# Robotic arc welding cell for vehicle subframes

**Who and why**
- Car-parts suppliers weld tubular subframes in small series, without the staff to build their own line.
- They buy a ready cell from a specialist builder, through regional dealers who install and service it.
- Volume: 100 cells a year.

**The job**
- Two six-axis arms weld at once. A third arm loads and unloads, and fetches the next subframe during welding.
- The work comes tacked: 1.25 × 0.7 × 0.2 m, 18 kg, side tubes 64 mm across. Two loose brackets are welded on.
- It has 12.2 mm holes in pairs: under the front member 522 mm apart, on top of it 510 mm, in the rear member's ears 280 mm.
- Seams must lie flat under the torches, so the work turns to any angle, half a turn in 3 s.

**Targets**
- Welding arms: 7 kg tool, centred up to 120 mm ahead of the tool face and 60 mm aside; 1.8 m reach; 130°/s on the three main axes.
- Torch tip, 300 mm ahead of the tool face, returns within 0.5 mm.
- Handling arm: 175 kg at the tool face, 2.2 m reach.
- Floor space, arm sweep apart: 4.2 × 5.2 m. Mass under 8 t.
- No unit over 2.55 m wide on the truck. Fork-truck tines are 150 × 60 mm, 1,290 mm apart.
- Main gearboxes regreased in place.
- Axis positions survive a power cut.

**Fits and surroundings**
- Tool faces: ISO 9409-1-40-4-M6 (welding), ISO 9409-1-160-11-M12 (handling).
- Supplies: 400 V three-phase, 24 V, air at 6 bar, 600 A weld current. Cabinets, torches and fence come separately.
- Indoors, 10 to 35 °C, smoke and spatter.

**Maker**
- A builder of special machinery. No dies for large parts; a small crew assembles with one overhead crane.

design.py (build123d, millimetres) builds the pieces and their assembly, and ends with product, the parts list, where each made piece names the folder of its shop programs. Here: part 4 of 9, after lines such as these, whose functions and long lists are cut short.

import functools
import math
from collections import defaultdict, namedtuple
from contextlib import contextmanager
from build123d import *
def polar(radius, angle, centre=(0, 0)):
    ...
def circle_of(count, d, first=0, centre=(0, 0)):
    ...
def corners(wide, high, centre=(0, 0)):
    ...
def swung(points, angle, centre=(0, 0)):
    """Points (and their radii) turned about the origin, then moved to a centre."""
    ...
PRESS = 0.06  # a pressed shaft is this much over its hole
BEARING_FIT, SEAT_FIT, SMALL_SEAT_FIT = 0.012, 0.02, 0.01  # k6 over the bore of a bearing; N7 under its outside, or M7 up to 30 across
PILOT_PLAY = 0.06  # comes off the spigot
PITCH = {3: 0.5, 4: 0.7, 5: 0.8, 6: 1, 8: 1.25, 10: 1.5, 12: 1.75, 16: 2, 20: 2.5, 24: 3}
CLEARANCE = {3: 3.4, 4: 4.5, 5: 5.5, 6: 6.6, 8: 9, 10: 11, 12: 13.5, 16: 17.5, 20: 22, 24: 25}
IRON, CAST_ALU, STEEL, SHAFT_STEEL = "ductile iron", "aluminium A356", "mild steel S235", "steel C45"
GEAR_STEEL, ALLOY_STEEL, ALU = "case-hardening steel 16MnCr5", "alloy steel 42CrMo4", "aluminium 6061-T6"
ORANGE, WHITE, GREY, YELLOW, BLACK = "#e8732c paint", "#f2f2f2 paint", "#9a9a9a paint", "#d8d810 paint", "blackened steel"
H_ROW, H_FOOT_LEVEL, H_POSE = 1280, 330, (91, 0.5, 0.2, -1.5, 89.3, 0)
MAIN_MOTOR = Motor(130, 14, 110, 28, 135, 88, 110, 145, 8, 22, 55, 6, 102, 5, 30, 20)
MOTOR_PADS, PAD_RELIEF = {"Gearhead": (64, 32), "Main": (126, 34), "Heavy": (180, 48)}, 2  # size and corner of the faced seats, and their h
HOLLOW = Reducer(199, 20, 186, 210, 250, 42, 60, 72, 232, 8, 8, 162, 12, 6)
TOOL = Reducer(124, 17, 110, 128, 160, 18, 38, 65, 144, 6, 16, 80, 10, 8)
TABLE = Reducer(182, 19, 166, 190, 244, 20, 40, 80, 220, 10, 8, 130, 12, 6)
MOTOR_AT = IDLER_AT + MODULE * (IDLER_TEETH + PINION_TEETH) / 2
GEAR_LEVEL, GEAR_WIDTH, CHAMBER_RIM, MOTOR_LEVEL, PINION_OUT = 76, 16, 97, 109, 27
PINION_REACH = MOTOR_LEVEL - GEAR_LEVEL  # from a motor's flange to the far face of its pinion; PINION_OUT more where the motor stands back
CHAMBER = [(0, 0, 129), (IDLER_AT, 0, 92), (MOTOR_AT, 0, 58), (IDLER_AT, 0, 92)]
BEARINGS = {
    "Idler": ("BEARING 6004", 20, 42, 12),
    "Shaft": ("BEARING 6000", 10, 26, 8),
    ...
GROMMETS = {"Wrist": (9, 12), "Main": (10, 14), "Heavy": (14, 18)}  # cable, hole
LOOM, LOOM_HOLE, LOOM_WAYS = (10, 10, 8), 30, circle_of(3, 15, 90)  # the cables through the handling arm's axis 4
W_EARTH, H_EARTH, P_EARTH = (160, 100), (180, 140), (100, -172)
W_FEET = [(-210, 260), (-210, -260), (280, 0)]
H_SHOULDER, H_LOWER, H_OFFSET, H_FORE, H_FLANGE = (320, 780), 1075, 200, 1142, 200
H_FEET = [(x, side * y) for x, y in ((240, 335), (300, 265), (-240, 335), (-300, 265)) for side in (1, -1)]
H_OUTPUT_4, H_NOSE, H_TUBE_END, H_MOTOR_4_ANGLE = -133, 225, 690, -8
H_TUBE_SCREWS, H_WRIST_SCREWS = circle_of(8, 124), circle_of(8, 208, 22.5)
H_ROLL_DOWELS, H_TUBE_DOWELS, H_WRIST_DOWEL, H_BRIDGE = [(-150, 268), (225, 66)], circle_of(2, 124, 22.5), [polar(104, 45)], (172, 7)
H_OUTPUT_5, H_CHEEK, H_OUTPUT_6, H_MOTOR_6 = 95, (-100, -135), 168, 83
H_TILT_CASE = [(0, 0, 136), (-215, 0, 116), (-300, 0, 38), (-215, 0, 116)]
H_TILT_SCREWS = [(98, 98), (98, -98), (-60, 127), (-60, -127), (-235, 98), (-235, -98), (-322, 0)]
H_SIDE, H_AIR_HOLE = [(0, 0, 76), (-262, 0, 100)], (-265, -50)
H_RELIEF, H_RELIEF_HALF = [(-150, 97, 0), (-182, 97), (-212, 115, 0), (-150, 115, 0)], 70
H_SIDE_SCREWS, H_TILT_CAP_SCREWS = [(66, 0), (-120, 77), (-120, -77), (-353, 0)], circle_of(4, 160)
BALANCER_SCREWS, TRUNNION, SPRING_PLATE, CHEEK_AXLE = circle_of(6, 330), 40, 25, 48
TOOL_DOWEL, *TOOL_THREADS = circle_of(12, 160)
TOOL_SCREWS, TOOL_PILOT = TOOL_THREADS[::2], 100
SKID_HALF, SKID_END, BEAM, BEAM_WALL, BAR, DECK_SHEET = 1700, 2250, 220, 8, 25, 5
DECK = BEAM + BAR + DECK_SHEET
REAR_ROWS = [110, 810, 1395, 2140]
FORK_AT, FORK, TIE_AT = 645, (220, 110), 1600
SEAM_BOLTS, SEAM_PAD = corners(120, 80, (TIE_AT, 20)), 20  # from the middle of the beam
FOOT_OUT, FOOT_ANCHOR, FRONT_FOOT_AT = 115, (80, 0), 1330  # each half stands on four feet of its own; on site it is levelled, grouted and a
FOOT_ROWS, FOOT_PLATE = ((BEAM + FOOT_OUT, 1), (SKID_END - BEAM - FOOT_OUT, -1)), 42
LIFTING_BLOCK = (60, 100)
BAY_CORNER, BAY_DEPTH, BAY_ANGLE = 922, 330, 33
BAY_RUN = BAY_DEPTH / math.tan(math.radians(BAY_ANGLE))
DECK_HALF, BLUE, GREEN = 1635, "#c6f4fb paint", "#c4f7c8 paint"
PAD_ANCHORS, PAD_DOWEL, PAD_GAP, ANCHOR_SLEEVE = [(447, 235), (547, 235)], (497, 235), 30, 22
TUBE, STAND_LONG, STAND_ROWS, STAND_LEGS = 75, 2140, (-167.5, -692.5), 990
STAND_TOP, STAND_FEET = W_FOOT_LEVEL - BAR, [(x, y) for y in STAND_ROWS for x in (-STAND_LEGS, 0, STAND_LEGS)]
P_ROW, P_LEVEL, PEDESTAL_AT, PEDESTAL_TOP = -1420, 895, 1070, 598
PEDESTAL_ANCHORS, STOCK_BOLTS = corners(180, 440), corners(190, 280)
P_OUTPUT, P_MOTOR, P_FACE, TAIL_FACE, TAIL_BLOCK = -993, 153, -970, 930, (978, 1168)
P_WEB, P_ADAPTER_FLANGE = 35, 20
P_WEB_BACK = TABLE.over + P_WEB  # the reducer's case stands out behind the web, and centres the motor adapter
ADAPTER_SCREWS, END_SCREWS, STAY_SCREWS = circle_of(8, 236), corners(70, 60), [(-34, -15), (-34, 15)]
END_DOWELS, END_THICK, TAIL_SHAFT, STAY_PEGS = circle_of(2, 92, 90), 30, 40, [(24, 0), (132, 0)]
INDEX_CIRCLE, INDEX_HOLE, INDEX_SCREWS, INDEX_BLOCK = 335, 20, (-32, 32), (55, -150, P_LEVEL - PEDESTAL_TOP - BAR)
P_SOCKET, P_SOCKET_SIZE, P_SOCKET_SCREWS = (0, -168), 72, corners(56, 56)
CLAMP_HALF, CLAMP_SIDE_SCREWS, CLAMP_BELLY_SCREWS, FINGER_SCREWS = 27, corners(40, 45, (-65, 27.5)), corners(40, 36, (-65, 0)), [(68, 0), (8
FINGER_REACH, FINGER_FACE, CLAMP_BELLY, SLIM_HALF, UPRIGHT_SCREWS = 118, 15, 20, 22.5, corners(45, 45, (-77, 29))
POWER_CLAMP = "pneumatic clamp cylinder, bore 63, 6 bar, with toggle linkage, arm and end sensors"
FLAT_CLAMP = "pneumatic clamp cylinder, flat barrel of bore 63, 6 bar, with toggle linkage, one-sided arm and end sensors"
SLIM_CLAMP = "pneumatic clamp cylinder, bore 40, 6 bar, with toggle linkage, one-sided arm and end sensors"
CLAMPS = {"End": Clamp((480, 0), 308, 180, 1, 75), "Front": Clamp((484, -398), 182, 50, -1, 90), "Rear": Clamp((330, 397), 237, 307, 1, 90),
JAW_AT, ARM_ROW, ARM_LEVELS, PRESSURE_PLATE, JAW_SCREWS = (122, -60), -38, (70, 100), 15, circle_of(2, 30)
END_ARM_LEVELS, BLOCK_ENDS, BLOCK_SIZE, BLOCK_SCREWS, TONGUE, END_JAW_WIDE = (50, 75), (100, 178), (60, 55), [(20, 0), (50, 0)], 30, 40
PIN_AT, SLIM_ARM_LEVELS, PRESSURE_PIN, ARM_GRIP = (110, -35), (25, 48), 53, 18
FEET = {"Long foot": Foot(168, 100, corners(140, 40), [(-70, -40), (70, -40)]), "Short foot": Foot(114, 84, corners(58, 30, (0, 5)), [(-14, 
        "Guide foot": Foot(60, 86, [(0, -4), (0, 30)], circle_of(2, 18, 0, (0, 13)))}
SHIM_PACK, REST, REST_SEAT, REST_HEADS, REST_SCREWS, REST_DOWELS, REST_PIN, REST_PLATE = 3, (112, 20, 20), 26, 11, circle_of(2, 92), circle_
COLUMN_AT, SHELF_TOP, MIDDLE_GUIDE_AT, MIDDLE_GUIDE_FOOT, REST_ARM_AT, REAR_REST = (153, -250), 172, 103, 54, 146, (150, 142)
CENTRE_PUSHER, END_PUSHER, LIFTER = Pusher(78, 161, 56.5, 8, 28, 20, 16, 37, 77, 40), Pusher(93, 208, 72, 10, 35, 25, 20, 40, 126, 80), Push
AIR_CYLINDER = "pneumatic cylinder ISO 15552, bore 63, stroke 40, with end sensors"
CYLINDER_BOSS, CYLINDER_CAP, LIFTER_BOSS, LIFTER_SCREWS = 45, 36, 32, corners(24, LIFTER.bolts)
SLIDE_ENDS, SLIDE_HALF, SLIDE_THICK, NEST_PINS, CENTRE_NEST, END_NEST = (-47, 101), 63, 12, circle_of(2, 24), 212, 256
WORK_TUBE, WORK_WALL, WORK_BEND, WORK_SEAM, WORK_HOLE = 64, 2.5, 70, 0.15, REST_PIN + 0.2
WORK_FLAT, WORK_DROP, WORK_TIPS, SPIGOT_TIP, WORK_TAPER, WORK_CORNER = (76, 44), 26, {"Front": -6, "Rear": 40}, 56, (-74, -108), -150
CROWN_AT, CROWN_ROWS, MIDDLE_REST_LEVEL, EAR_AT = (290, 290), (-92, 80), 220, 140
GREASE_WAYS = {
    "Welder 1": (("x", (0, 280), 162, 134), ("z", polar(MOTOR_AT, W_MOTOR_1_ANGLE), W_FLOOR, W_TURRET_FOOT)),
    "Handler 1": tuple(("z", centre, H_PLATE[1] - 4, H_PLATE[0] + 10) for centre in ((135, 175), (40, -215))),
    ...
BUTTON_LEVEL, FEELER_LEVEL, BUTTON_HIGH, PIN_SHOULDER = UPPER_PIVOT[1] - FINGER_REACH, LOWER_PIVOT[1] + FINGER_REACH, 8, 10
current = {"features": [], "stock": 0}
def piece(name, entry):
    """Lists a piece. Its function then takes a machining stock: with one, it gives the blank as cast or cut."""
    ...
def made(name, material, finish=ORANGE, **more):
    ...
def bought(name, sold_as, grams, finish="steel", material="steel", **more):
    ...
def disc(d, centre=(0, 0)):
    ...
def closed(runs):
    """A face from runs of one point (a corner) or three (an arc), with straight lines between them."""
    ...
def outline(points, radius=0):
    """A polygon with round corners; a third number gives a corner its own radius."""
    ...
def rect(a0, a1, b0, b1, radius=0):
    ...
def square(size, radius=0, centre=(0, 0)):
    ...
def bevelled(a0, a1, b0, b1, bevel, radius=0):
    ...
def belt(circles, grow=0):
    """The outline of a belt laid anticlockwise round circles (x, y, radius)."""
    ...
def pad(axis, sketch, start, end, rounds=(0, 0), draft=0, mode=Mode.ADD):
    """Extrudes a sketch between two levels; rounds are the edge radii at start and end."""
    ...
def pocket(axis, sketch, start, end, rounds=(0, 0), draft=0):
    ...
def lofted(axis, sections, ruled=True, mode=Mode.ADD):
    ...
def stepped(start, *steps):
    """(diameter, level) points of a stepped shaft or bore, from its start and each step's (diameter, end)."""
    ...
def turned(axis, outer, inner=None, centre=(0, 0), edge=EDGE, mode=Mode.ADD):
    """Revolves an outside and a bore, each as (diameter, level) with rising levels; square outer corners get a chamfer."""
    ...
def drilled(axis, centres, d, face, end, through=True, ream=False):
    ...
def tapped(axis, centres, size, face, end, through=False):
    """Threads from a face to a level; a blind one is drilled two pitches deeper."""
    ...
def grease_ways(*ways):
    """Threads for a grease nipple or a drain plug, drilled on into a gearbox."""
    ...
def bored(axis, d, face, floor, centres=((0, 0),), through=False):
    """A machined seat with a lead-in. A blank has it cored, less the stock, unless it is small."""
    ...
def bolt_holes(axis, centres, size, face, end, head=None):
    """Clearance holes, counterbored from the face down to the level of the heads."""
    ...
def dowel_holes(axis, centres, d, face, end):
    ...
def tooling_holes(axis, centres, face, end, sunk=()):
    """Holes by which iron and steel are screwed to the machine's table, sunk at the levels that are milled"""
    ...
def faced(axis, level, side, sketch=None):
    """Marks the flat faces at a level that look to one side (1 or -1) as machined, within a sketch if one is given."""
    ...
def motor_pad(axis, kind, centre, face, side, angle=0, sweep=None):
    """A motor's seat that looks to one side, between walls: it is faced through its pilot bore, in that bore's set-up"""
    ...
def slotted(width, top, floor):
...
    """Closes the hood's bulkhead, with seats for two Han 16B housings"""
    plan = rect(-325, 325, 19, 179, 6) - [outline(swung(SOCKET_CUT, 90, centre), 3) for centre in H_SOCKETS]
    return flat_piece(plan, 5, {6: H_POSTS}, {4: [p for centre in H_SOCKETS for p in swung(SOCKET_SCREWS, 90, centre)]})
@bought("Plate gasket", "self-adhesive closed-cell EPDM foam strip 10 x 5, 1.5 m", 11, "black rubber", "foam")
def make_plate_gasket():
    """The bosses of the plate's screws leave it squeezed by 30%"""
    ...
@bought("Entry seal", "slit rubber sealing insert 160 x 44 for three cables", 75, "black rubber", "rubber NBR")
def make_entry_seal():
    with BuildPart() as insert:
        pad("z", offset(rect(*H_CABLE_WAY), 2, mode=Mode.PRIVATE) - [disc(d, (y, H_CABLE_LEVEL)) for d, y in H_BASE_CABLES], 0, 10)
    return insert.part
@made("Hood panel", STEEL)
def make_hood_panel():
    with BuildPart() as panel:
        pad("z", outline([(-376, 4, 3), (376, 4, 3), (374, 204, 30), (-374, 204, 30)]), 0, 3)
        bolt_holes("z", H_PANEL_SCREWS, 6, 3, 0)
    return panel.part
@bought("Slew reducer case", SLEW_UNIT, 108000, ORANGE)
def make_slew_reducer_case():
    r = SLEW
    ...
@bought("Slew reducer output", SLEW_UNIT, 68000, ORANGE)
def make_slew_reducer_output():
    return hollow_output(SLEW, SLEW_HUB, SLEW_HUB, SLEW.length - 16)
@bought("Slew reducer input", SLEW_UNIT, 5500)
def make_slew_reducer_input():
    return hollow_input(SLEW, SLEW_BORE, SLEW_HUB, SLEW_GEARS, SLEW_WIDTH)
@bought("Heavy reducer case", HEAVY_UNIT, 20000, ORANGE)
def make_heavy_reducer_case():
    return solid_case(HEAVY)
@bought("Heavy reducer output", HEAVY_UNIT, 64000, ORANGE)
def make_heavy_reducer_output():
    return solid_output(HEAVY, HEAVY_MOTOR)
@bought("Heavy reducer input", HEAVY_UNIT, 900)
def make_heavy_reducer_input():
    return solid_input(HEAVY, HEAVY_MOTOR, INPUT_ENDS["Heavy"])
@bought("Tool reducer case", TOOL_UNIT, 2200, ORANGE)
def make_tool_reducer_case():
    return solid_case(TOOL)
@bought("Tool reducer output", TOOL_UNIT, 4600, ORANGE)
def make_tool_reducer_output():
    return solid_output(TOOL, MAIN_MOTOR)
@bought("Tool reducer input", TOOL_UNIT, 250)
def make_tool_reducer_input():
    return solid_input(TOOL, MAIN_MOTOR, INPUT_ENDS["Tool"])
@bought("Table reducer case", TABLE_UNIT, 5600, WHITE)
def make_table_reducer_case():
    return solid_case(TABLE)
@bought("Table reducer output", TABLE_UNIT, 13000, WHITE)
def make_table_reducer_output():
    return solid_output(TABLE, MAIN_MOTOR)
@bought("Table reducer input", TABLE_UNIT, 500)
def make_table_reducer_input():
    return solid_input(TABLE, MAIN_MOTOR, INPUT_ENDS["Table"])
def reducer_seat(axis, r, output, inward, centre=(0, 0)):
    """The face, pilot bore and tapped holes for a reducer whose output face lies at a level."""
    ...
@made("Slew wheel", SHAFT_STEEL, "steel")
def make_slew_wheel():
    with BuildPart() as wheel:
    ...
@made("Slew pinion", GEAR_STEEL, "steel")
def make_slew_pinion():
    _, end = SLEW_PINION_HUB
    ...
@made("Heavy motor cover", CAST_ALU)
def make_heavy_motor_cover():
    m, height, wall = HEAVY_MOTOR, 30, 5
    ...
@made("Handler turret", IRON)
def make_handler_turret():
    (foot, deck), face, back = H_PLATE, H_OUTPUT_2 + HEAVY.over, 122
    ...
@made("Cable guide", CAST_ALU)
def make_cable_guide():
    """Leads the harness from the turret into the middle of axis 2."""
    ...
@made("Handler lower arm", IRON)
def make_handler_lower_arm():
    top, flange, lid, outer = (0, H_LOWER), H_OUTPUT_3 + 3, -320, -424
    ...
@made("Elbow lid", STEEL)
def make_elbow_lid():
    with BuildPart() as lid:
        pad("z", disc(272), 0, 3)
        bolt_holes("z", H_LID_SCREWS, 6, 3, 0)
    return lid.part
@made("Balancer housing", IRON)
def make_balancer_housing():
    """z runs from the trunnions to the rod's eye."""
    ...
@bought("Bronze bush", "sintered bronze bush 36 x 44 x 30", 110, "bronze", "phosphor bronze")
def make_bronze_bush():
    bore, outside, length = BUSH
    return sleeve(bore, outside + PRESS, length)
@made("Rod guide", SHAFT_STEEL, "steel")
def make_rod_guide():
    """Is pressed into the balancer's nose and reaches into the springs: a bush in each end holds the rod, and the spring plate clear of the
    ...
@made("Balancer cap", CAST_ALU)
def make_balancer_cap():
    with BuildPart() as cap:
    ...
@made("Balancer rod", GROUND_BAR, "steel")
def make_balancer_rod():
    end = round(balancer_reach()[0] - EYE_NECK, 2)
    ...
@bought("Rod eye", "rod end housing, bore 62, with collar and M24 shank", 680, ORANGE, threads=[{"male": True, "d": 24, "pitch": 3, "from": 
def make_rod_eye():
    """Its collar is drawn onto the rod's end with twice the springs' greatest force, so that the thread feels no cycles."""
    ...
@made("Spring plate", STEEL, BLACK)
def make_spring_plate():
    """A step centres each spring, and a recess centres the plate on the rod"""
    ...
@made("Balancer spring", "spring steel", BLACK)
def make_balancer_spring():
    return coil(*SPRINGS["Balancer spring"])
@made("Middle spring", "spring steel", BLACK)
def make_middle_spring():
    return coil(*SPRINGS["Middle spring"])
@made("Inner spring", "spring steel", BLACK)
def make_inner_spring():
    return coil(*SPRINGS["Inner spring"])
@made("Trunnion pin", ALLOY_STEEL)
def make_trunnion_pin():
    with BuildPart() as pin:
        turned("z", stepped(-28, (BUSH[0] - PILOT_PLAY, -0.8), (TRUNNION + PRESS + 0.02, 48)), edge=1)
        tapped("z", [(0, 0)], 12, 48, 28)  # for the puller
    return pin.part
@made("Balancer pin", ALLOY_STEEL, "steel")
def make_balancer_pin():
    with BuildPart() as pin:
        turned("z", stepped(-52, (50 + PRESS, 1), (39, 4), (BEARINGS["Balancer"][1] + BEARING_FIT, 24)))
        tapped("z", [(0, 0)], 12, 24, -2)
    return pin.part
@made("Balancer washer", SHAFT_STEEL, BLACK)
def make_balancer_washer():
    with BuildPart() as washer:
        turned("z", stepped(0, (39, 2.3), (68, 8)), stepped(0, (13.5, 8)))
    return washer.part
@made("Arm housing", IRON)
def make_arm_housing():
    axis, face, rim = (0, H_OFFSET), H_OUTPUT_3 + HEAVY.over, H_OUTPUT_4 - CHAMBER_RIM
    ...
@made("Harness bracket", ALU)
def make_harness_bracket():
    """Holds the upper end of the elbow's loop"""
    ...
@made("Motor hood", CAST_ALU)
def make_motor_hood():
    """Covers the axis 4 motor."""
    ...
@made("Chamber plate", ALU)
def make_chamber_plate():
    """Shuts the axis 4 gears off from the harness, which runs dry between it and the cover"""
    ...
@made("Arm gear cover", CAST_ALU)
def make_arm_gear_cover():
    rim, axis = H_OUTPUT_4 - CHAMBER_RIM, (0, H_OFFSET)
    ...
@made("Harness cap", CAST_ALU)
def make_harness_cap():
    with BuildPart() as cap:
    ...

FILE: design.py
@made("Arm shaft", SHAFT_STEEL, "steel")
def make_arm_shaft():
    with BuildPart() as shaft:
        turned("z", stepped(H_OUTPUT_4 - 3, (208, H_OUTPUT_4 + 22), (BEARINGS["Forearm"][1] + BEARING_FIT, H_NOSE)),
               stepped(H_OUTPUT_4 - 3, (HOLLOW.output, H_OUTPUT_4), (100, H_NOSE)))
        tapped("z", output_screws(HOLLOW), HOLLOW.out_screw, H_OUTPUT_4, H_OUTPUT_4 + 21)
        tapped("z", H_TUBE_SCREWS, 12, H_NOSE, H_NOSE - 24)
        dowel_holes("z", H_TUBE_DOWELS, 10, H_NOSE, H_NOSE - 16)
    return shaft.part


@made("Handler forearm", IRON)
def make_handler_forearm():
    with BuildPart() as tube:
        turned("z", [(172, H_NOSE), (172, H_NOSE + 4), (196, H_NOSE + 4), (196, 250), (180, 340), (176, 600), (180, 622), (186, 630), (234, 630), (234, H_TUBE_END)],
               [(90, H_NOSE), (90, H_NOSE + 20), (152, H_NOSE + 20), (152, H_TUBE_END)], edge=2)
        for side in (1, -1):
            pad("x", bevelled(-30, 30, 325, 462, 12), side * 78, side * 95)
            pad("x", rect(-28, 28, 486, 540, 12), side * 78, side * 95)
        faced("z", H_NOSE, -1)
        faced("z", H_TUBE_END, 1)
        bored("z", H_BRIDGE[0], H_TUBE_END, H_TUBE_END - H_BRIDGE[1])
        bolt_holes("z", H_TUBE_SCREWS, 12, H_NOSE, H_NOSE + 20)
        drilled("z", H_TUBE_DOWELS, 10, H_NOSE, H_NOSE + 20, ream=True)
        dowel_holes("z", H_WRIST_DOWEL, 10, H_TUBE_END, H_TUBE_END - 16)
        tooling_holes("z", circle_of(4, 212), H_TUBE_END, 630, [H_TUBE_END])
        bolt_holes("z", H_WRIST_SCREWS, 10, H_TUBE_END, 630)
    return tube.part


@made("Harness bridge", ALU, "aluminium")
def make_harness_bridge():
    """Centres the wrist on the forearm, and holds the harness at the far end of its twist"""
    d, half = H_BRIDGE
    return sleeve(LOOM_HOLE, d - PILOT_PLAY, 2 * half, edge=1)

@made("Wrist housing", IRON)
def make_wrist_housing():
    back, rim, (inner, outer), motor = H_TUBE_END - H_FORE, H_OUTPUT_5 + CHAMBER_RIM, H_CHEEK, (-MOTOR_AT, 0)
    seat = H_OUTPUT_5 + GEAR_LEVEL + GEAR_WIDTH - PINION_REACH - PINION_OUT
    rows = [(back, -116, 116, 116, 114), (-410, -120, 130, 115, 95), (-345, -130, 170, 114, 50), (-152, -130, 170, 112, 44)]  # x, right, left, half height, corner
    with BuildPart() as housing:
        lofted("x", [(x, rect(right, left, -half, half, corner)) for x, right, left, half, corner in rows])
        pad("y", belt(H_TILT_CASE), H_OUTPUT_5 + 5, rim, (8, 0))
        for screw in H_TILT_SCREWS[:4]:
            pad("y", disc(20, screw), rim - 30, rim)
        for _, centre, face, _ in GREASE_WAYS["Handler 5"]:
            pad("z", disc(22, centre), face, face - math.copysign(10, face))
        pad("y", outline([(-200, -110), (40, -110, 110), (150, 0, 30), (40, 110, 110), (-200, 110)]), inner, outer + 4, (0, 20))
        pad("y", belt(H_SIDE), outer + 14, outer)
        pocket("x", square(500), 133, 160)  # it stands on this flat to be milled
        pocket("y", square(142, 30, motor), outer, seat + PAD_RELIEF)
        pocket("x", rect(-112, 112, -96, 96, 40), -335, -168)
        for side in (1, -1):
            pad("y", outline([(-166, side * 84), (-186, side * 84), (-208, side * 97), (-166, side * 97)]), -H_RELIEF_HALF - 12, H_RELIEF_HALF + 12)
            pocket("y", outline([(x, side * z, *r) for x, z, *r in H_RELIEF], 20), -H_RELIEF_HALF, H_RELIEF_HALF)  # room for the flange at the ends of axis 5
        pocket("x", rect(-100, 118, -88, 88, 62), -388, -330)
        pocket("z", outline([(-386, 100), (-386, 124), (-344, 152), (-324, 152), (-324, seat + PAD_RELIEF, 0), (-300, seat + PAD_RELIEF, 0), (-300, 100)], 8), -62, 62)
        motor_pad("y", "Main", motor, seat, -1)
        pocket("x", disc(160), back, -330)
        gear_chamber("y", lambda z: H_OUTPUT_5 + z, (0, 0), 180)
        faced("y", rim, 1)
        faced("y", outer, -1)
        faced("x", back, -1)
        inner_motor_seat("y", motor, seat, H_OUTPUT_5 + HOLLOW.length - 2)
        bored("y", bearing_seat("Cheek"), outer, outer + 22)
        bored("y", 72, outer + 22, inner, through=True)
        tooling_holes("x", corners(80, 100), -152, -168)
        tooling_holes("y", [(-45, -45), (-45, 45)], outer, inner, [outer])
        tapped("y", H_TILT_SCREWS, 6, rim, rim - 14)
        tapped("y", H_SIDE_SCREWS, 6, outer, outer + 14)
        bored("x", H_BRIDGE[0], back, back + H_BRIDGE[1] + 0.5)
        tapped("x", H_WRIST_SCREWS, 10, back, back + 24)
        dowel_holes("x", H_WRIST_DOWEL, 10, back, back + 16)
        drilled("z", [H_AIR_HOLE], 12, -114, -90)  # way of the gripper's line
        grease_ways(*GREASE_WAYS["Handler 5"])
    return housing.part


@made("Wrist gear cover", CAST_ALU)
def make_wrist_gear_cover():
    with BuildPart() as cover:
        pad("z", belt(H_TILT_CASE), 0, 9, draft=3)
        for screw in H_TILT_SCREWS[:4]:
            pad("z", disc(20, screw), 0, 8, draft=3)
        lofted("z", [(8, belt(H_TILT_CASE, -5)), (20, belt(H_TILT_CASE, -16)), (26, belt(H_TILT_CASE, -32))])
        turned("z", [(186, 24), (156, 33)], edge=0)
        pad("z", disc(22, (-245, 66)), 22, 30, draft=5)
        pocket("z", belt(swung(CHAMBER, 180), -12), 0, 16, draft=35)
        faced("z", 0, -1)
        bolt_holes("z", H_TILT_SCREWS, 6, 26, 0, head=8)
    return cover.part


@made("Wrist side cover", CAST_ALU)
def make_wrist_side_cover():
    """Closes the axis 5 motor's window and hides the lead to axis 6."""
    crown = [(0, 0, 52), (-250, 0, 60)]
    with BuildPart() as cover:
        lofted("z", [(0, belt(H_SIDE)), (10, belt(H_SIDE, -1)), (32, belt([(0, 0, 63), (-256, 0, 78)])), (44, belt(crown)), (50, belt(crown, -8))])
        pocket("y", outline([(-230, 50), (-120, 44), (80, 44), (80, 52), (-230, 52)]), -80, 80)
        lofted("z", [(0, belt(H_SIDE, -18)), (38, belt(crown, -6))], mode=Mode.SUBTRACT)
        faced("z", 0, -1)
        bolt_holes("z", H_SIDE_SCREWS, 6, 44, 0, head=8)
    return cover.part


@made("Handler tilt housing", IRON)
def make_handler_tilt_housing():
    back, nose = -104, H_OUTPUT_6 - TOOL.over
    with BuildPart() as housing:
        turned("x", stepped(back, (186, nose)), edge=3)
        turned("y", [(150, 40), (222, 66), (222, H_OUTPUT_5 + 3)], edge=0)
        pad("y", disc(100), -60, H_CHEEK[0] + 3)
        pocket("x", square(240), back, back - 10)
        pocket("x", square(133) & disc(168), back, H_MOTOR_6 + PAD_RELIEF)
        motor_pad("x", "Main", (0, 0), H_MOTOR_6, -1)
        pocket("z", outline([(-72, -60), (-62, -80, 8), (0, -80), (0, -60)]), -12, 12)  # way of the motor's cable
        faced("x", back, -1)
        faced("y", H_OUTPUT_5 + 3, 1)
        faced("y", H_CHEEK[0] + 3, -1)
        output_seat("y", H_OUTPUT_5, -1)
        reducer_seat("x", TOOL, H_OUTPUT_6, -1)
        bored("x", MAIN_MOTOR.pilot, H_OUTPUT_6 - TOOL.length - 4, H_MOTOR_6, through=True)
        tapped("x", circle_of(4, MAIN_MOTOR.bolts, 45), MAIN_MOTOR.screw, H_MOTOR_6, H_MOTOR_6 + 14)
        tapped("x", H_TILT_CAP_SCREWS, 6, back, back + 12)
        bored("y", CHEEK_AXLE, H_CHEEK[0] + 3, -66, through=True)
        grease_ways(*GREASE_WAYS["Handler 6"])
    return housing.part


@made("Tilt cap", STEEL)
def make_tilt_cap():
    with BuildPart() as cap:
        pad("z", disc(180), 0, 3)
        bolt_holes("z", H_TILT_CAP_SCREWS, 6, 3, 0)
    return cap.part


@made("Cheek axle", SHAFT_STEEL, "steel")
def make_cheek_axle():
    with BuildPart() as axle:
        turned("z", stepped(75, (CHEEK_AXLE + PRESS, -H_CHEEK[0] - 3), (BEARINGS["Cheek"][1] + BEARING_FIT, 129), (58, 133)), stepped(75, (32, 133)), edge=1)
    return axle.part


@made("Handler flange", ALLOY_STEEL, BLACK)
def make_handler_flange():
    """Tool face to ISO 9409-1-160-11-M12."""
    with BuildPart() as flange:
        turned("z", [(150, H_OUTPUT_6 - 3), (150, H_OUTPUT_6 + 2), (200, H_OUTPUT_6 + 8), (200, H_FLANGE)], stepped(H_OUTPUT_6 - 3, (TOOL.output, H_OUTPUT_6), (40, H_FLANGE - 8), (TOOL_PILOT, H_FLANGE)))
        bolt_holes("z", output_screws(TOOL), TOOL.out_screw, H_FLANGE - 8, H_OUTPUT_6, head=H_OUTPUT_6 + 12)
        tooling_holes("z", circle_of(2, 112, 90), H_FLANGE, H_OUTPUT_6)
        tapped("z", TOOL_THREADS, 12, H_FLANGE, H_FLANGE - 19)
        dowel_holes("z", [TOOL_DOWEL], 12, H_FLANGE, H_FLANGE - 14)
    return flange.part


# ---------------------------------------------------------------- Skid and stand

Sawn = namedtuple("Sawn", "section length start end")


def box_tube(wide, high, wall, length, start=0, end=0):
    """A length of hollow section along x, with mitres."""
    current["features"].append(Sawn({"type": "box", "w": wide, "h": high, "wall": wall, "r": 2 * wall}, length, start, end))
    over = wide if start or end else 0
    pad("x", outline(corners(wide, high), 2 * wall) - outline(corners(wide - 2 * wall, high - 2 * wall), wall), -over, length + over)
    if over:
        a, b = (wide * math.tan(math.radians(mitre)) for mitre in (start, end))
        pad("z", outline([(-a, -wide), (length - b, -wide), (length + b, wide), (a, wide)]), -high, high, mode=Mode.INTERSECT)


def tube_piece(*sizes):
    with BuildPart() as tube:
        box_tube(*sizes)
    return tube.part


def flat_piece(sketch, thick, clear=None, taps=None, reamed=None):
    """A plate cut to an outline; the others give a size's hole centres."""
    with BuildPart() as plate:
        pad("z", sketch, 0, thick)
        for size, centres in (clear or {}).items():
            bolt_holes("z", centres, size, thick, 0)
        for size, centres in (taps or {}).items():
            tapped("z", centres, size, thick, 0, through=True)
        for size, centres in (reamed or {}).items():
            drilled("z", centres, size, thick, 0, ream=True)
    return plate.part


def both_sides(points):
    return [(side * x, y) for side in (1, -1) for x, y in points]

def fork_notch(slant=0):
    """Where a fork tube passes under a beam that runs at a slant, as a plan in the beam's frame."""
    along = (BAY_CORNER - FORK_AT) / math.cos(math.radians(slant)) if slant else FORK_AT
    return swung(corners(FORK[0] + 1, 600), slant, (along, 0))


def notched_beam(length, slant=0):
    with BuildPart() as beam:
        box_tube(BEAM, BEAM, BEAM_WALL, length, -slant / 2, -slant / 2)
        pocket("z", outline(fork_notch(slant)), -BEAM / 2, FORK[1] - BEAM / 2)
    return beam.part


def under_pads(points):
    """Points of one pad of the handling arm, as they lie on the skid under all four."""
    return both_sides([(y, H_ROW + side * x) for side in (1, -1) for x, y in points])


@made("Cross beam", STEEL, BLUE)
def make_cross_beam():
    return notched_beam(SKID_HALF)


@made("Right bay beam", STEEL, GREEN)
def make_right_bay_beam():
    return notched_beam(math.hypot(BAY_RUN, BAY_DEPTH), BAY_ANGLE)


@made("Left bay beam", STEEL, GREEN)
def make_left_bay_beam():
    return notched_beam(math.hypot(BAY_RUN, BAY_DEPTH), -BAY_ANGLE)


def tie_beam(bolts=SEAM_BOLTS):
    with BuildPart() as beam:
        add(notched_beam(SKID_HALF))
        for side in (1, -1):
            bolt_holes("y", [(TIE_AT, 0), *bolts], 20, side * BEAM / 2, side * (BEAM / 2 - BEAM_WALL))
    return beam.part


@made("Tie beam", STEEL, BLUE)
def make_tie_beam():
    return tie_beam()


@made("Seam beam", STEEL, GREEN, folder="tie_beam")
def make_seam_beam():
    return tie_beam()


@made("End beam", STEEL, BLUE)
def make_end_beam():
    return tie_beam(bolts=[])


@made("Seam pad", STEEL, BLUE)
def make_seam_pad():
    """Backs a beam's wall under the seam's bolts, from flange to flange. Its dowel hole is reamed with the halves bolted up"""
    half = BEAM / 2 - 2 * BEAM_WALL
    return flat_piece(rect(2 * TIE_AT - SKID_HALF, SKID_HALF, -half, half), SEAM_PAD, {20: SEAM_BOLTS}, reamed={20: [(TIE_AT, 0)]})


@made("Front link beam", STEEL, BLUE)
def make_front_link_beam():
    return tube_piece(BEAM, BEAM, BEAM_WALL, REAR_ROWS[1] - REAR_ROWS[0] - BEAM)


@made("Middle link beam", STEEL, BLUE)
def make_middle_link_beam():
    return tube_piece(BEAM, BEAM, BEAM_WALL, REAR_ROWS[2] - REAR_ROWS[1] - BEAM)


@made("Rear link beam", STEEL, BLUE)
def make_rear_link_beam():
    return tube_piece(BEAM, BEAM, BEAM_WALL, REAR_ROWS[3] - REAR_ROWS[2] - BEAM)


@made("Side beam", STEEL, GREEN)
def make_side_beam():
    return tube_piece(BEAM, BEAM, BEAM_WALL, SKID_END - 2 * BEAM)


@made("Front beam", STEEL, GREEN)
def make_front_beam():
    return tube_piece(BEAM, BEAM, BEAM_WALL, SKID_HALF - BAY_CORNER, BAY_ANGLE / 2, 0)


@made("Middle bay beam", STEEL, GREEN)
def make_middle_bay_beam():
    return tube_piece(BEAM, BEAM, BEAM_WALL, 2 * (BAY_CORNER - BAY_RUN), -BAY_ANGLE / 2, BAY_ANGLE / 2)


@made("Rear fork tube", STEEL, BLUE)
def make_rear_fork_tube():
    return tube_piece(*FORK, 6, SKID_END)


@made("Front fork tube", STEEL, GREEN)
def make_front_fork_tube():
    return tube_piece(*FORK, 6, 2095, 0, BAY_ANGLE)


@made("Rear deck bar", STEEL, BLUE)
def make_rear_deck_bar():
    return flat_piece(outline(corners(340, 80)), BAR)


@made("Front deck bar", STEEL, GREEN, folder="rear_deck_bar")
def make_front_deck_bar():
    return flat_piece(outline(corners(340, 80)), BAR)


@made("Handler bed", STEEL, BLUE)
def make_handler_bed():
    return flat_piece(rect(110, 360, REAR_ROWS[0] - 120, REAR_ROWS[3] - 40), BAR, taps={24: under_pads(PAD_ANCHORS)[:4]}, reamed={12: under_pads([PAD_DOWEL])[:2]})


@made("Pedestal bed", STEEL, GREEN)
def make_pedestal_bed():
    return flat_piece(outline(corners(260, 560)), BAR, taps={16: PEDESTAL_ANCHORS})


@made("Rear deck", STEEL, BLUE)
def make_rear_deck():
    return flat_piece(rect(-DECK_HALF, DECK_HALF, 5, SKID_END - 20), DECK_SHEET, {24: under_pads(PAD_ANCHORS), 16: under_pads([PAD_DOWEL])})


@made("Front deck", STEEL, GREEN)
def make_front_deck():
    half = [(DECK_HALF, -5), (DECK_HALF, 5 - SKID_END), (BAY_CORNER - 30, 5 - SKID_END), (BAY_CORNER - BAY_RUN - 30, BAY_DEPTH + 5 - SKID_END)]
    legs = [square(TUBE + 12, 12, foot) for foot in STAND_FEET]  # the stand's legs are welded to their beds through these
    keys = [disc(56, p) for y, way in FOOT_ROWS for shift in (0, FOOT_ANCHOR[0]) for p in both_sides([(FRONT_FOOT_AT, -y - way * shift)])]  # for the key to each foot and anchor
    return flat_piece(outline(half + [(-x, y) for x, y in half[::-1]]) - legs - keys, DECK_SHEET, {16: both_sides(swung(PEDESTAL_ANCHORS, 0, (PEDESTAL_AT, P_ROW)))})


@made("Stand bearer", STEEL, GREEN)
def make_stand_bearer():
    """Lies on the fork tubes between the inner side beams, under the stand's front legs"""
    return tube_piece(*FORK, 6, 2 * PEDESTAL_AT - BEAM)


@made("Leg bed", STEEL, GREEN)
def make_leg_bed():
    """Takes a leg of the stand straight to the beams; its hole vents the leg"""
    return flat_piece(square(140, 5) - disc(26), BAR)


def foot_plate(half):
    return flat_piece(rect(-FOOT_OUT, 130, -half, half), BAR, {20: [FOOT_ANCHOR]}, {24: [(0, 0)]})


@made("Foot bracket", STEEL, BLUE)
def make_foot_bracket():
    """Is welded into the corner of two beams, whose walls take the foot's load in their own planes."""
    return foot_plate(SKID_HALF - TIE_AT)


@made("Foot bridge", STEEL, GREEN)
def make_foot_bridge():
    """Is welded between two side beams and against the beam at their end"""
    return foot_plate(SKID_HALF - BEAM - FRONT_FOOT_AT)


@made("Lifting block", STEEL, BLUE)
def make_lifting_block():
    length, size = LIFTING_BLOCK
    with BuildPart() as block:
        pad("z", square(size), 0, length)
        tapped("y", [(0, length / 2)], 24, size / 2, size / 2 - 40)  # for a hoist ring, to turn the bare frame
    return block.part


@bought("Levelling foot", "levelling foot M24 x 160, pad 75", 1150, "zinc steel", threads=[{"male": True, "d": 24, "pitch": 3, "from": [0, 0, 25], "to": [0, 0, 135]}])
def make_levelling_foot():
    with BuildPart() as foot:
        turned("z", stepped(0, (75, 22), (24, 135)), edge=2)
        pad("z", square(16), 135, 160)
    return foot.part


@made("Docking cone", SHAFT_STEEL, BLACK)
def make_docking_cone():
    with BuildPart() as cone:
        turned("z", [(80, 0), (80, 20), (70, 20), (70, 45), (36, 120)], edge=2)
        tapped("z", [(0, 0)], 20, 0, 46)
    return cone.part


@made("Lower pad", STEEL, "#f6f6d0 paint")
def make_lower_pad():
    return flat_piece(rect(131, 600, 125, 362), BAR, {24: PAD_ANCHORS}, {24: H_FEET[0:3:2]}, {12: [PAD_DOWEL]})


@made("Upper pad", STEEL, "#d8d070 paint")
def make_upper_pad():
    return flat_piece(outline([(88, 235), (130, 125), (414, 125), (414, 240), (275, 380), (88, 380)]), BAR, {24: H_FEET[0:3:2]})


@made("Pad sleeve", SHAFT_STEEL, "steel")
def make_pad_sleeve():
    return sleeve(25, 38, PAD_GAP)


@made("Anchor sleeve", SHAFT_STEEL, "steel")
def make_anchor_sleeve():
    return sleeve(25, 38, ANCHOR_SLEEVE)


@piece("Pad dowel", {"bought": "ISO2338 12x80"})
def make_pad_dowel():
    return make_dowel(12, 80)


@made("Stand beam", STEEL, "#cccccc paint")
def make_stand_beam():
    return tube_piece(TUBE, TUBE, 5, STAND_LONG)


@made("Stand leg", STEEL, WHITE)
def make_stand_leg():
    return tube_piece(TUBE, TUBE, 6, STAND_TOP - TUBE - BEAM - BAR)


@made("Stand rail", STEEL, WHITE)
def make_stand_rail():
    return tube_piece(TUBE, TUBE, 5, STAND_LEGS - TUBE)


@made("Stand rung", STEEL, WHITE)
def make_stand_rung():
    return tube_piece(TUBE, TUBE, 5, STAND_ROWS[0] - STAND_ROWS[1] - TUBE)


@made("Adapter plate", STEEL, "#c850c8 paint")
def make_adapter_plate():
    return flat_piece(bevelled(-257, 318, -310, 310, 25), BAR, taps={16: W_FEET})


# ---------------------------------------------------------------- Positioner


@made("Pedestal foot", STEEL, WHITE)
def make_pedestal_foot():
    return flat_piece(outline(corners(240, 520)), 20, {16: PEDESTAL_ANCHORS})


@made("Pedestal column", STEEL, WHITE)
def make_pedestal_column():
    return tube_piece(220, 120, 8, PEDESTAL_TOP - BAR - DECK - 20)


@made("Pedestal gusset", STEEL, WHITE)
def make_pedestal_gusset():
    return flat_piece(outline([(110, 0), (256, 0), (158, PEDESTAL_TOP - BAR - DECK - 20), (110, PEDESTAL_TOP - BAR - DECK - 20)]), 20)


@made("Stock plate", STEEL, WHITE)
def make_stock_plate():
    return flat_piece(outline(corners(230, 330)) - disc(50), BAR, {16: STOCK_BOLTS})


@made("Jack block", STEEL, WHITE)
def make_jack_block():
    return flat_piece(rect(-16, 16, -25, 25), 20, taps={10: [(0, 13)]})


@made("Bolt sleeve", SHAFT_STEEL, "steel")
def make_bolt_sleeve():
    return sleeve(17, 36, 48)


@made("Headstock web", STEEL, WHITE)
def make_headstock_web():
    with BuildPart() as web:
        pad("z", disc(270) + rect(-60, 60, 0, 150, 5) + rect(-135, 135, PEDESTAL_TOP + BAR - P_LEVEL, 0), 0, P_WEB)
        bored("z", TABLE.body, P_WEB, 0, through=True)
        tapped("z", case_screws(TABLE), TABLE.case_screw, P_WEB, P_WEB - 20)
        tooling_holes("z", both_sides([(100, -150)]), P_WEB, 0)
        tapped("z", ADAPTER_SCREWS, 10, 0, 20)
        tapped("z", [P_EARTH], 6, 0, 13)
        tapped("z", swung(P_SOCKET_SCREWS, 0, P_SOCKET), 5, 0, 11)
    return web.part


@bought("Table socket", "keyed hybrid motor socket in a surface-mounting box with side gland and earth contact, 500 V 20 A", 350, WHITE, "aluminium")
def make_table_socket():
    with BuildPart() as socket:
        pad("z", square(P_SOCKET_SIZE, 5), 0, 8)
        pad("z", bevelled(-34, 34, -34, 34, 20, 3), 8, 46, (0, 2))
        pad("y", disc(18, (0, 26)), 30, 50)
        pocket("z", disc(40) - rect(-3, 3, 16, 22), 32, 46)
        bolt_holes("z", P_SOCKET_SCREWS, 5, 8, 0)
    return socket.part


@made("Headstock cheek", STEEL, WHITE)
def make_headstock_cheek():
    x, _, level = INDEX_BLOCK
    return flat_piece(outline([(-62, 0), (65, 0), (65, 368), (-76, 368), (-76, 70), (-62, 55)]), 15, taps={6: [(x, level + z) for z in INDEX_SCREWS]})


@made("Index block", STEEL, WHITE)
def make_index_block():
    """A gauge pin through it enters the faceplate where the positioner is zeroed."""
    with BuildPart() as block:
        pad("z", rect(-40, 0, -50, 50, 2), 0, 20)
        drilled("z", [(-INDEX_CIRCLE / 2 - INDEX_BLOCK[1], 0)], INDEX_HOLE, 20, 0, ream=True)
        bolt_holes("x", [(z, 10) for z in INDEX_SCREWS], 6, -40, 0, head=-25)
    return block.part


@made("Motor adapter", ALU, WHITE)
def make_motor_adapter():
    """Drawn in the positioner reducer's frame. Its recess centres it on the reducer's case, and is bored in one chucking with the motor's pilot."""
    with BuildPart() as adapter:
        turned("z", stepped(P_WEB_BACK, (260, P_WEB_BACK + P_ADAPTER_FLANGE), (200, P_MOTOR)), stepped(P_WEB_BACK, (TABLE.body, TABLE.length + 1), (176, P_MOTOR - 14), (MAIN_MOTOR.pilot, P_MOTOR)))
        bolt_holes("z", ADAPTER_SCREWS, 10, P_WEB_BACK, P_WEB_BACK + P_ADAPTER_FLANGE)
        grease_ways(*GREASE_WAYS["Positioner"])
        tapped("z", circle_of(4, MAIN_MOTOR.bolts, 45), MAIN_MOTOR.screw, P_MOTOR, P_MOTOR - 14, through=True)
    return adapter.part


@made("Motor can", CAST_ALU, "#c8cadc paint")
def make_motor_can():
    """Covers the positioner's motor; the box on it holds the terminals. z = 0 is the motor's back."""
    with BuildPart() as can:
        turned("z", stepped(-112, (150, 142)), edge=1.5)
        pad("x", rect(-45, 45, -35, 50, 4), 50, 90)
        pad("x", rect(-55, 55, -43, 94, 5), 88, 145, (0, 3))
        pocket("z", disc(138), -112, 0)
        pocket("z", disc(138), 4, 142)
        for screw in circle_of(4, MAIN_MOTOR.lid, 45):
            pad("z", disc(11, screw), 3, 10)
        pocket("z", disc(70), 0, 10)
        pocket("x", rect(-51, 51, -39, 90, 3), 92, 141)
        pocket("x", rect(-30, 30, 14, 44, 4), 50, 95)
        pocket("z", rect(50, 95, -39, 39) - disc(150), -29, 44)
        faced("z", 142, 1)
        bored("z", 140, 142, 132)
        for side in (1, -1):
            bolt_holes("y", [(0, 137)], 4, side * 75, side * 69)
        bolt_holes("z", circle_of(4, MAIN_MOTOR.lid, 45), 5, 0, 10)
        drilled("z", [(115, 0)], GROMMETS["Main"][1], -43, -38)  # cable entry
    return can.part


@made("Can lid", ALU, "#c8cadc paint")
def make_can_lid():
    with BuildPart() as lid:
        turned("z", stepped(0, (139.8, 10)))
        for side in (1, -1):
            tapped("y", [(0, 5)], 4, side * 70, side * 60)
    return lid.part


@made("Faceplate", STEEL, "#c8cadc paint")
def make_faceplate():
    thick = P_FACE - P_OUTPUT + 2
    with BuildPart() as plate:
        pad("z", disc(375), 0, thick)
        bored("z", TABLE.output, 0, 2)
        bolt_holes("z", output_screws(TABLE), TABLE.out_screw, thick, 0, head=12)
        tapped("z", END_SCREWS, 16, thick, 2, through=True)
        drilled("z", END_DOWELS, 12, 2, thick, ream=True)
        tooling_holes("z", circle_of(2, 280), thick, 0)
        drilled("z", circle_of(24, INDEX_CIRCLE), INDEX_HOLE, thick, 0)
    return plate.part


@made("Tailstock column", STEEL, WHITE)
def make_tailstock_column():
    return tube_piece(140, 140, 8, P_LEVEL - 50 - 15 - PEDESTAL_TOP - BAR)


@made("Tailstock shelf", STEEL, WHITE)
def make_tailstock_shelf():
    return flat_piece(square(140, 4), 15)

@made("Tail block", STEEL, WHITE)
def make_tail_block():
    """Its one bearing swivels half a degree and floats 3 either way on its rollers: the headstock alone places the fixture."""
    length, floor = TAIL_BLOCK[1] - TAIL_BLOCK[0], BEARINGS["Tail"][3]
    current["features"].append(Sawn({"type": "rect", "w": 100, "h": 100}, length, 0, 0))
    with BuildPart() as block:
        pad("x", square(100), 0, length)
        bored("x", bearing_seat("Tail"), 0, floor)
        for face in (floor, length):
            bored("x", 70, face, (length + floor) / 2, through=True)
        tapped("z", swung(STAY_SCREWS, 0, (length, 0)), 6, 50, 38)
        tapped("y", [(length - 14, z) for z in (-40, 40)], 6, -50, -38)
    return block.part


@made("Tail shaft", SHAFT_STEEL, "steel")
def make_tail_shaft():
    shoulder, (_, journal, _, width) = TAIL_BLOCK[0] - TAIL_FACE, BEARINGS["Tail"]
    with BuildPart() as shaft:
        turned("z", stepped(0, (125, shoulder - 3), (journal + 7, shoulder), (journal + BEARING_FIT, shoulder + width), (TAIL_SHAFT, 320)), stepped(0, (16, 320)))
        tapped("z", [(0, 0)], 24, 320, 290)
        tapped("z", END_SCREWS, 16, 0, 26)
        dowel_holes("z", END_DOWELS, 12, 0, 22)
    return shaft.part


@made("Tail sleeve", STEEL, "steel")
def make_tail_sleeve():
    """Keeps the bearing's inner ring on its seat, from the collector's side"""
    return flat_piece(disc(57) - disc(TAIL_SHAFT + 1), TAIL_BLOCK[1] + 2 - TAIL_BLOCK[0] - BEARINGS["Tail"][3])


@bought("Collector brush", "rotary weld current collector 600 A, bore 40", 2100, "#c8cadc paint", "brass")
def make_collector_brush():
    with BuildPart() as housing:
        turned("z", stepped(0, (125, 44), (80, 56)), stepped(0, (60.1, 56)), edge=2)
        pad("y", disc(18, (0, 22)), -55, -108)
        pad("y", disc(10, (0, 22)), 55, 82)
    return housing.part


@bought("Collector ring", "rotary weld current collector 600 A, bore 40", 700, "copper", "copper")
def make_collector_ring():
    return sleeve(TAIL_SHAFT - PRESS, 60, 56)


@bought("Union body", "rotary union M24 for air, with 8 signal ways", 1200, "#c8cadc paint", "aluminium")
def make_union_body():
    with BuildPart() as body:
        turned("z", stepped(41, (75, 160)), stepped(41, (30.1, 70), (0, 160)), edge=2)
        pad("y", disc(10, (0, 50)), 30, 86)
    return body.part


@bought("Union spindle", "rotary union M24 for air, with 8 signal ways", 450, threads=[{"male": True, "d": 24, "pitch": 3, "from": [0, 0, 0], "to": [0, 0, -24]}])
def make_union_spindle():
    with BuildPart() as spindle:
        turned("z", stepped(-24, (24, 0), (30, 69)), stepped(-24, (14, 69)))
        pad("z", outline(circle_of(6, 62, 30)) - disc(28), 2, 28)
    return spindle.part


@made("Torque arm", STEEL, BLACK)
def make_torque_arm():
    """Holds the collector and the union by rubber bushes: no weld current finds a way through the bearings or the reducer."""
    return flat_piece(rect(-45, 286, -25, 25, 4) - [disc(GROMMETS["Main"][1], peg) for peg in STAY_PEGS], 5, {6: STAY_SCREWS})


@made("Arm spacer", STEEL, WHITE)
def make_arm_spacer():
    return flat_piece(rect(-45, -5, -25, 25), 20, {6: STAY_SCREWS})


# ---------------------------------------------------------------- Fixture


def handed(points, hand):
    return [(x, hand * y) for x, y in points]


def on_plan(which, points, centre=(0, 0)):
    """Places round a clamp, counted from a centre there, as they lie in the fixture's right half."""
    clamp = CLAMPS[which]
    return swung(handed(swung(points, 0, centre), clamp.hand), clamp.heading, clamp.pivot)


def under_foot(which, foot, centre):
    """The screws and the dowels of a foot that stands by a clamp."""
    return on_plan(which, FEET[foot].screws, centre), on_plan(which, FEET[foot].dowels, centre)


def oval(long, wide, centre=(0, 0), angle=0):
    return belt([(*point, wide / 2) for point in circle_of(2, long - wide, angle, centre)])


def flat_bar(wide, high, length):
    """A length of bright bar along x."""
    current["features"].append(Sawn({"type": "rect", "w": wide, "h": high}, length, 0, 0))
    pad("x", outline(corners(wide, high)), 0, length)


@bought("Clamp body", POWER_CLAMP, 3600, "#f5c868 paint", "aluminium")
def make_clamp_body():
    """The spindle lies along y, and the cylinder points to -x."""
    centre = (0, 30)
    with BuildPart() as body:
        pad("y", outline([(-150, -20), (-25, -20), (-25, -24), (40, -24, 8), (40, 54, 34), (-18, 54), (-30, 85), (-150, 85)]), -CLAMP_HALF, CLAMP_HALF)
        pad("x", square(74, 6, centre), -150, -172)
        pad("x", bevelled(-34, 34, -8, 68, 14, 8), -172, -268)
        pad("x", square(74, 6, centre), -268, -298)
        turned("z", stepped(85, (22, 102), (12, 122)), centre=(-108, 0), edge=1)
        pad("z", rect(-146, -36, -14, 14, 3), 85, 88)  # sensor cassette
        pocket("x", rect(-37, 37, 12, 48), -298, -290)
        for rod in corners(56, 56, centre):
            pocket("x", disc(11, rod), -298, -294)
        for side in (1, -1):
            pocket("y", rect(-127, -125, -20, 85), side * CLAMP_HALF, side * (CLAMP_HALF - 1))
        pocket("y", disc(24.1), -CLAMP_HALF, CLAMP_HALF)
        for side in (1, -1):
            tapped("y", CLAMP_SIDE_SCREWS, 8, side * CLAMP_HALF, side * (CLAMP_HALF - 13))
        tapped("z", CLAMP_BELLY_SCREWS, 8, -20, -9)
    return body.part


@bought("Clamp arm", POWER_CLAMP, 1100, "#58e8ec paint")
def make_clamp_arm():
    with BuildPart() as arm:
        pad("y", outline([(-26, 0), (0, -26), (42, 14), (42, 30), (97, 30), (97, 50), (22, 50)], 4), -42, 42)
        pocket("y", rect(-40, 59, -40, 60), -CLAMP_HALF - 0.3, CLAMP_HALF + 0.3)
        pad("y", disc(24), -30, 30)
        pad("y", square(19), -45, 45)
        bolt_holes("z", FINGER_SCREWS, 8, 50, 30)
    return arm.part


@made("Clamp finger", SHAFT_STEEL, WHITE)
def make_clamp_finger():
    return flat_piece(rect(58, 135, -15, 15, 3), 15, taps={8: FINGER_SCREWS}, reamed={8: [(FINGER_REACH, 0)]})


@made("Contact button", SHAFT_STEEL, "steel")
def make_contact_button():
    with BuildPart() as button:
        turned("z", stepped(-12, (8 + PRESS / 2, 0), (20, BUTTON_HIGH)))
    return button.part


@bought("Forked arm", POWER_CLAMP, 1700, "#58e8ec paint")
def make_forked_arm():
    under, top = END_ARM_LEVELS
    bridge = BLOCK_ENDS[0] - 2
    with BuildPart() as arm:
        pad("y", outline([(-24, 8, 6), (-12, -18, 12), (10, -27, 12), (36, -5, 4), (36, under, 4), (bridge, under), (bridge, top), (30, top, 8)]), -50, 50)
        pocket("y", rect(-40, bridge - 18, -40, 80), -CLAMP_HALF - 1, CLAMP_HALF + 1)
        pad("z", rect(bridge, BLOCK_ENDS[1] - 3, -TONGUE / 2, TONGUE / 2), under, top)
        pad("y", disc(24), -30, 30)
        for side in (1, -1):
            pad("y", square(19), side * 50, side * 52)
        bolt_holes("z", swung(BLOCK_SCREWS, 0, (BLOCK_ENDS[0], 0)), 8, top, under)
    return arm.part


@made("Pressure block", STEEL, BLUE)
def make_pressure_block():
    """The tongue of the arm lies in its slot."""
    top, deep = BLOCK_SIZE[1] / 2, END_ARM_LEVELS[1] - END_ARM_LEVELS[0]
    with BuildPart() as block:
        flat_bar(*BLOCK_SIZE, BLOCK_ENDS[1] - BLOCK_ENDS[0])
        slotted(TONGUE + 0.2, top, top - deep)
        bolt_holes("z", BLOCK_SCREWS, 8, top - deep, -top)
    return block.part


@made("End jaw", ALLOY_STEEL, "steel")
def make_end_jaw():
    """Bears on the outer shoulder of the side tube, and presses it down and inward into the crown rest."""
    clamp, long = CLAMPS["End"], BLOCK_ENDS[1] - BLOCK_ENDS[0]
    tube = clamp.pivot[0] - BLOCK_ENDS[0] - CROWN_AT[0], CROWN_AT[1] - (clamp.level + END_ARM_LEVELS[1] - BLOCK_SIZE[1] - SHIM_PACK)
    nose = math.degrees(math.acos((long - tube[0]) / (WORK_TUBE / 2)))
    seat = [polar(WORK_TUBE / 2, angle, tube) for angle in (165, 140, nose)]
    with BuildPart() as jaw:
        pad("y", closed([[(0, 0)], [(0, -47)], [(42, -47)], seat, [(long, 0)]]), -END_JAW_WIDE / 2, END_JAW_WIDE / 2)
        tapped("z", BLOCK_SCREWS, 8, 0, -25)
    return jaw.part


def shim_pack(start, end, wide, holes):
    """Leaves of 1, 0.5 and 0.25, slotted so that they are changed with the screws only slackened; cut as one leaf"""
    return flat_piece(rect(start, end, -wide / 2, wide / 2) - [oval(wide + CLEARANCE[8], CLEARANCE[8], (x, -wide / 2), 90) for x, _ in holes], SHIM_PACK)


@made("Jaw shim", STEEL, "steel")
def make_jaw_shim():
    return shim_pack(-35, 35, TONGUE, JAW_SCREWS)


@made("Rest shim", STEEL, "steel")
def make_rest_shim():
    return shim_pack(-REST[0] / 2, REST[0] / 2, REST[1], REST_SCREWS + REST_DOWELS)


def toggle_head(half):
    """The two shells of an upright clamp's head. The spindle lies along y, and the cylinder points to -x."""
    for inset, start, end in ((0, -half, -0.5), (1, -0.5, 0.5), (0, 0.5, half)):
        belly, nose, neck, back = inset - CLAMP_BELLY, 55 - inset, 58 - inset, 82 - inset
        pad("y", outline([(-150, belly), (nose, belly, 10), (nose, neck, 22), (-18 - inset, neck, 6), (-32 - inset, back), (-150, back)]), start, end)
    pad("x", disc(14, (0, 26)), 53, 61, (0, 2))  # release by hand
    pad("z", rect(-146, -40, -13, 13, 3), 80, 85)  # sensor cassette
    turned("z", stepped(85, (20, 100), (12, 118)), centre=(-128, 0), edge=1)
    pocket("y", disc(24.1), -half, half)
    for side in (1, -1):
        tapped("y", UPRIGHT_SCREWS, 8, side * half, side * (half - 13))


@bought("Flat clamp body", FLAT_CLAMP, 3900, "#d09a1c paint", "aluminium")
def make_flat_clamp_body():
    with BuildPart() as body:
        toggle_head(CLAMP_HALF)
        pad("x", oval(92, 50, (0, 30), 90), -150, -293)
        pad("x", rect(-CLAMP_HALF, CLAMP_HALF, -CLAMP_BELLY, 80, 6), -151, -177)
        pad("x", rect(-30, 30, -CLAMP_BELLY, 80, 6), -293, -339)
        for corner in corners(60, 100, (0, 30)):
            pocket("x", square(30, 6, corner), -339, -327)
        for rod in corners(44, 84, (0, 30)):
            pad("x", disc(10, rod), -327, -334)
        pocket("z", disc(15, (-308, 0)), 80, 77)
    return body.part


@bought("Slim clamp body", SLIM_CLAMP, 2100, "#f5b860 paint", "aluminium")
def make_slim_clamp_body():
    with BuildPart() as body:
        toggle_head(SLIM_HALF)
        pad("x", disc(43, (0, 30)), -150, -257)
        pad("x", rect(-SLIM_HALF, SLIM_HALF, 2, 58, 4), -257, -302)
        for corner in corners(2 * SLIM_HALF, 56, (0, 30)):
            pocket("x", square(24, 5, corner), -302, -286)
        for rod in corners(33, 44, (0, 30)):
            pad("x", disc(8, rod), -286, -297)
        pocket("z", disc(14, (-271, 0)), 58, 55)
    return body.part


def one_sided_arm(side, row, half, reach, levels, screws):
    """An arm to the left (1) or right of its clamp, with the spindle."""
    (under, top), near, far = levels, half + 1, 2 * abs(row) - half - 1
    with BuildPart() as arm:
        pad("y", outline([(-26, 4, 6), (-16, -22, 12), (8, -28, 12), (34, -8, 6), (34, under, 5), (reach, under), (reach, top), (14, top, top / 4)]), side * near, side * far)
        pad("y", disc(24), -side * half, side * near)
        pad("y", square(19), side * far, side * (far + 1))
        bolt_holes("z", [(x, side * abs(row)) for x, _ in screws], 8, top, under, head=under + ARM_GRIP)
    return arm.part


@bought("Left cranked arm", FLAT_CLAMP, 1400, "#10c8cc paint")
def make_left_cranked_arm():
    return one_sided_arm(1, ARM_ROW, CLAMP_HALF, JAW_AT[0] + 28, ARM_LEVELS, swung(JAW_SCREWS, 0, JAW_AT))


@bought("Right cranked arm", FLAT_CLAMP, 1400, "#10c8cc paint")
def make_right_cranked_arm():
    return one_sided_arm(-1, ARM_ROW, CLAMP_HALF, JAW_AT[0] + 28, ARM_LEVELS, swung(JAW_SCREWS, 0, JAW_AT))


@bought("Left slim arm", SLIM_CLAMP, 950, "#58e8ec paint")
def make_left_slim_arm():
    return one_sided_arm(1, PIN_AT[1], SLIM_HALF, PIN_AT[0] + 10, SLIM_ARM_LEVELS, [PIN_AT])


@bought("Right slim arm", SLIM_CLAMP, 950, "#58e8ec paint")
def make_right_slim_arm():
    return one_sided_arm(-1, PIN_AT[1], SLIM_HALF, PIN_AT[0] + 10, SLIM_ARM_LEVELS, [PIN_AT])


@made("Pressure plate", STEEL, WHITE)
def make_pressure_plate():
    arm = ARM_ROW - JAW_AT[1]
    return flat_piece(rect(-40, 40, -36, arm + 10, 3), PRESSURE_PLATE, {8: JAW_SCREWS}, {8: swung(JAW_SCREWS, 0, (0, arm))})


@made("Tube jaw", ALLOY_STEEL, "steel")
def make_tube_jaw():
    """Fits over the flattened end of a side tube."""
    seat = WORK_FLAT[1] - WORK_DROP - (ARM_LEVELS[0] - PRESSURE_PLATE - SHIM_PACK)
    with BuildPart() as jaw:
        pad("y", rect(-40, 40, seat - 10, 0) - oval(*WORK_FLAT, (0, seat - WORK_FLAT[1] / 2)), -REST[1] / 2, REST[1] / 2)
        tapped("z", JAW_SCREWS, 8, 0, -16)
    return jaw.part


@made("Pressure pin", SHAFT_STEEL, "steel")
def make_pressure_pin():
    with BuildPart() as pin:
        turned("z", stepped(0, (16, PRESSURE_PIN)), edge=1)
        tapped("z", [(0, 0)], 8, 0, 18)
    return pin.part


def rest(cradle=None, deep=0, blind=False, pins=()):
    """Left bare, so that it takes the weld current off the work; cradle is the section that lies in it."""
    long, wide, high = REST
    side = rect(-long / 2, long / 2, 0, high + deep)
    with BuildPart() as block:
        pad("y", side - cradle if cradle else side, -wide / 2, wide / 2)
        bolt_holes("z", REST_SCREWS, 8, high + deep, 0, head=REST_HEADS)
        drilled("z", [*REST_DOWELS, *pins], 8, 0, 12 if blind else high + deep, through=not blind, ream=True)
    return block.part


@made("Saddle rest", SHAFT_STEEL, "steel")
def make_saddle_rest():
    return rest(oval(*WORK_FLAT, (0, REST[2] + WORK_FLAT[1] / 2)), 12, blind=True)


@made("Crown rest", SHAFT_STEEL, "steel")
def make_crown_rest():
    return rest(disc(WORK_TUBE, (0, REST[2] + WORK_TUBE / 2)), 16)


@made("Flat rest", SHAFT_STEEL, "steel")
def make_flat_rest():
    return rest(pins=NEST_PINS)


@made("Nest pin", ALLOY_STEEL, "steel")
def make_nest_pin():
    """A bracket of the work is hung on two of these in a flat rest, and a slide holds it to its seam"""
    with BuildPart() as pin:
        turned("z", stepped(-14, (8 + PRESS / 2, 0), (REST_PIN, 7)) + [(6, 14)])
    return pin.part


@made("Rest arm", STEEL, WHITE)
def make_rest_arm():
    """Carries a locating pin, on whose shoulder the front member lies."""
    pin, top = on_plan("Middle", [PIN_AT])[0][0] - REST_ARM_AT, MIDDLE_REST_LEVEL - PIN_SHOULDER - SHELF_TOP - SHIM_PACK
    side = [(-REST[0] / 2, 0), (pin + 36, 0), (pin + 36, REST_PLATE), (pin + 14, REST_PLATE, 5), (pin + 14, top), (pin - 14, top), (pin - 14, REST_PLATE, 5), (-REST[0] / 2, REST_PLATE)]
    with BuildPart() as arm:
        pad("z", outline(side), -BAR / 2, BAR / 2)
        bolt_holes("y", REST_SCREWS, 8, REST_PLATE, 0)
        drilled("y", REST_DOWELS, 8, REST_PLATE, 0, ream=True)
        drilled("y", [(pin, 0)], REST_PIN, top, 0, ream=True)
    return arm.part


def cylinder_body(c):
    """The front face lies at z = 0, and the rod points to +z."""
    half = c.size / 2 - 2
    with BuildPart() as body:
        pad("z", square(c.size, 10), 0, -CYLINDER_CAP)
        slots = [outline(swung(corners(8, 5, (half, y)), angle)) for angle in (0, 90, 180, 270) for y in (16, -16)]  # for the sensors
        pad("z", square(2 * half, 12) - slots, -CYLINDER_CAP, CYLINDER_CAP - c.length)
        pad("z", square(c.size, 10), CYLINDER_CAP - c.length, -c.length)
        turned("z", stepped(-c.length - 4, (CYLINDER_BOSS, c.nose)))
        pocket("z", disc(c.rod + 0.1), c.nose, -70 - c.stroke)
        tapped("z", corners(c.bolts, c.bolts), c.screw, 0, -18)
        tapped("z", corners(c.bolts, c.bolts), c.screw, -c.length, 18 - c.length)
    return body.part


def rod_thread(c):
    return [{"male": True, "d": c.thread, "pitch": PITCH[c.thread], "from": [0, 0, c.shoulder], "to": [0, 0, c.shoulder + c.thread_long]}]


def cylinder_rod(c):
    with BuildPart() as rod:
        turned("z", stepped(-70, (c.rod, c.shoulder), (c.thread, c.shoulder + c.thread_long)))
    return rod.part


@bought("Cylinder body", AIR_CYLINDER, 1700, WHITE, "aluminium")
def make_cylinder_body():
    return cylinder_body(CENTRE_PUSHER)
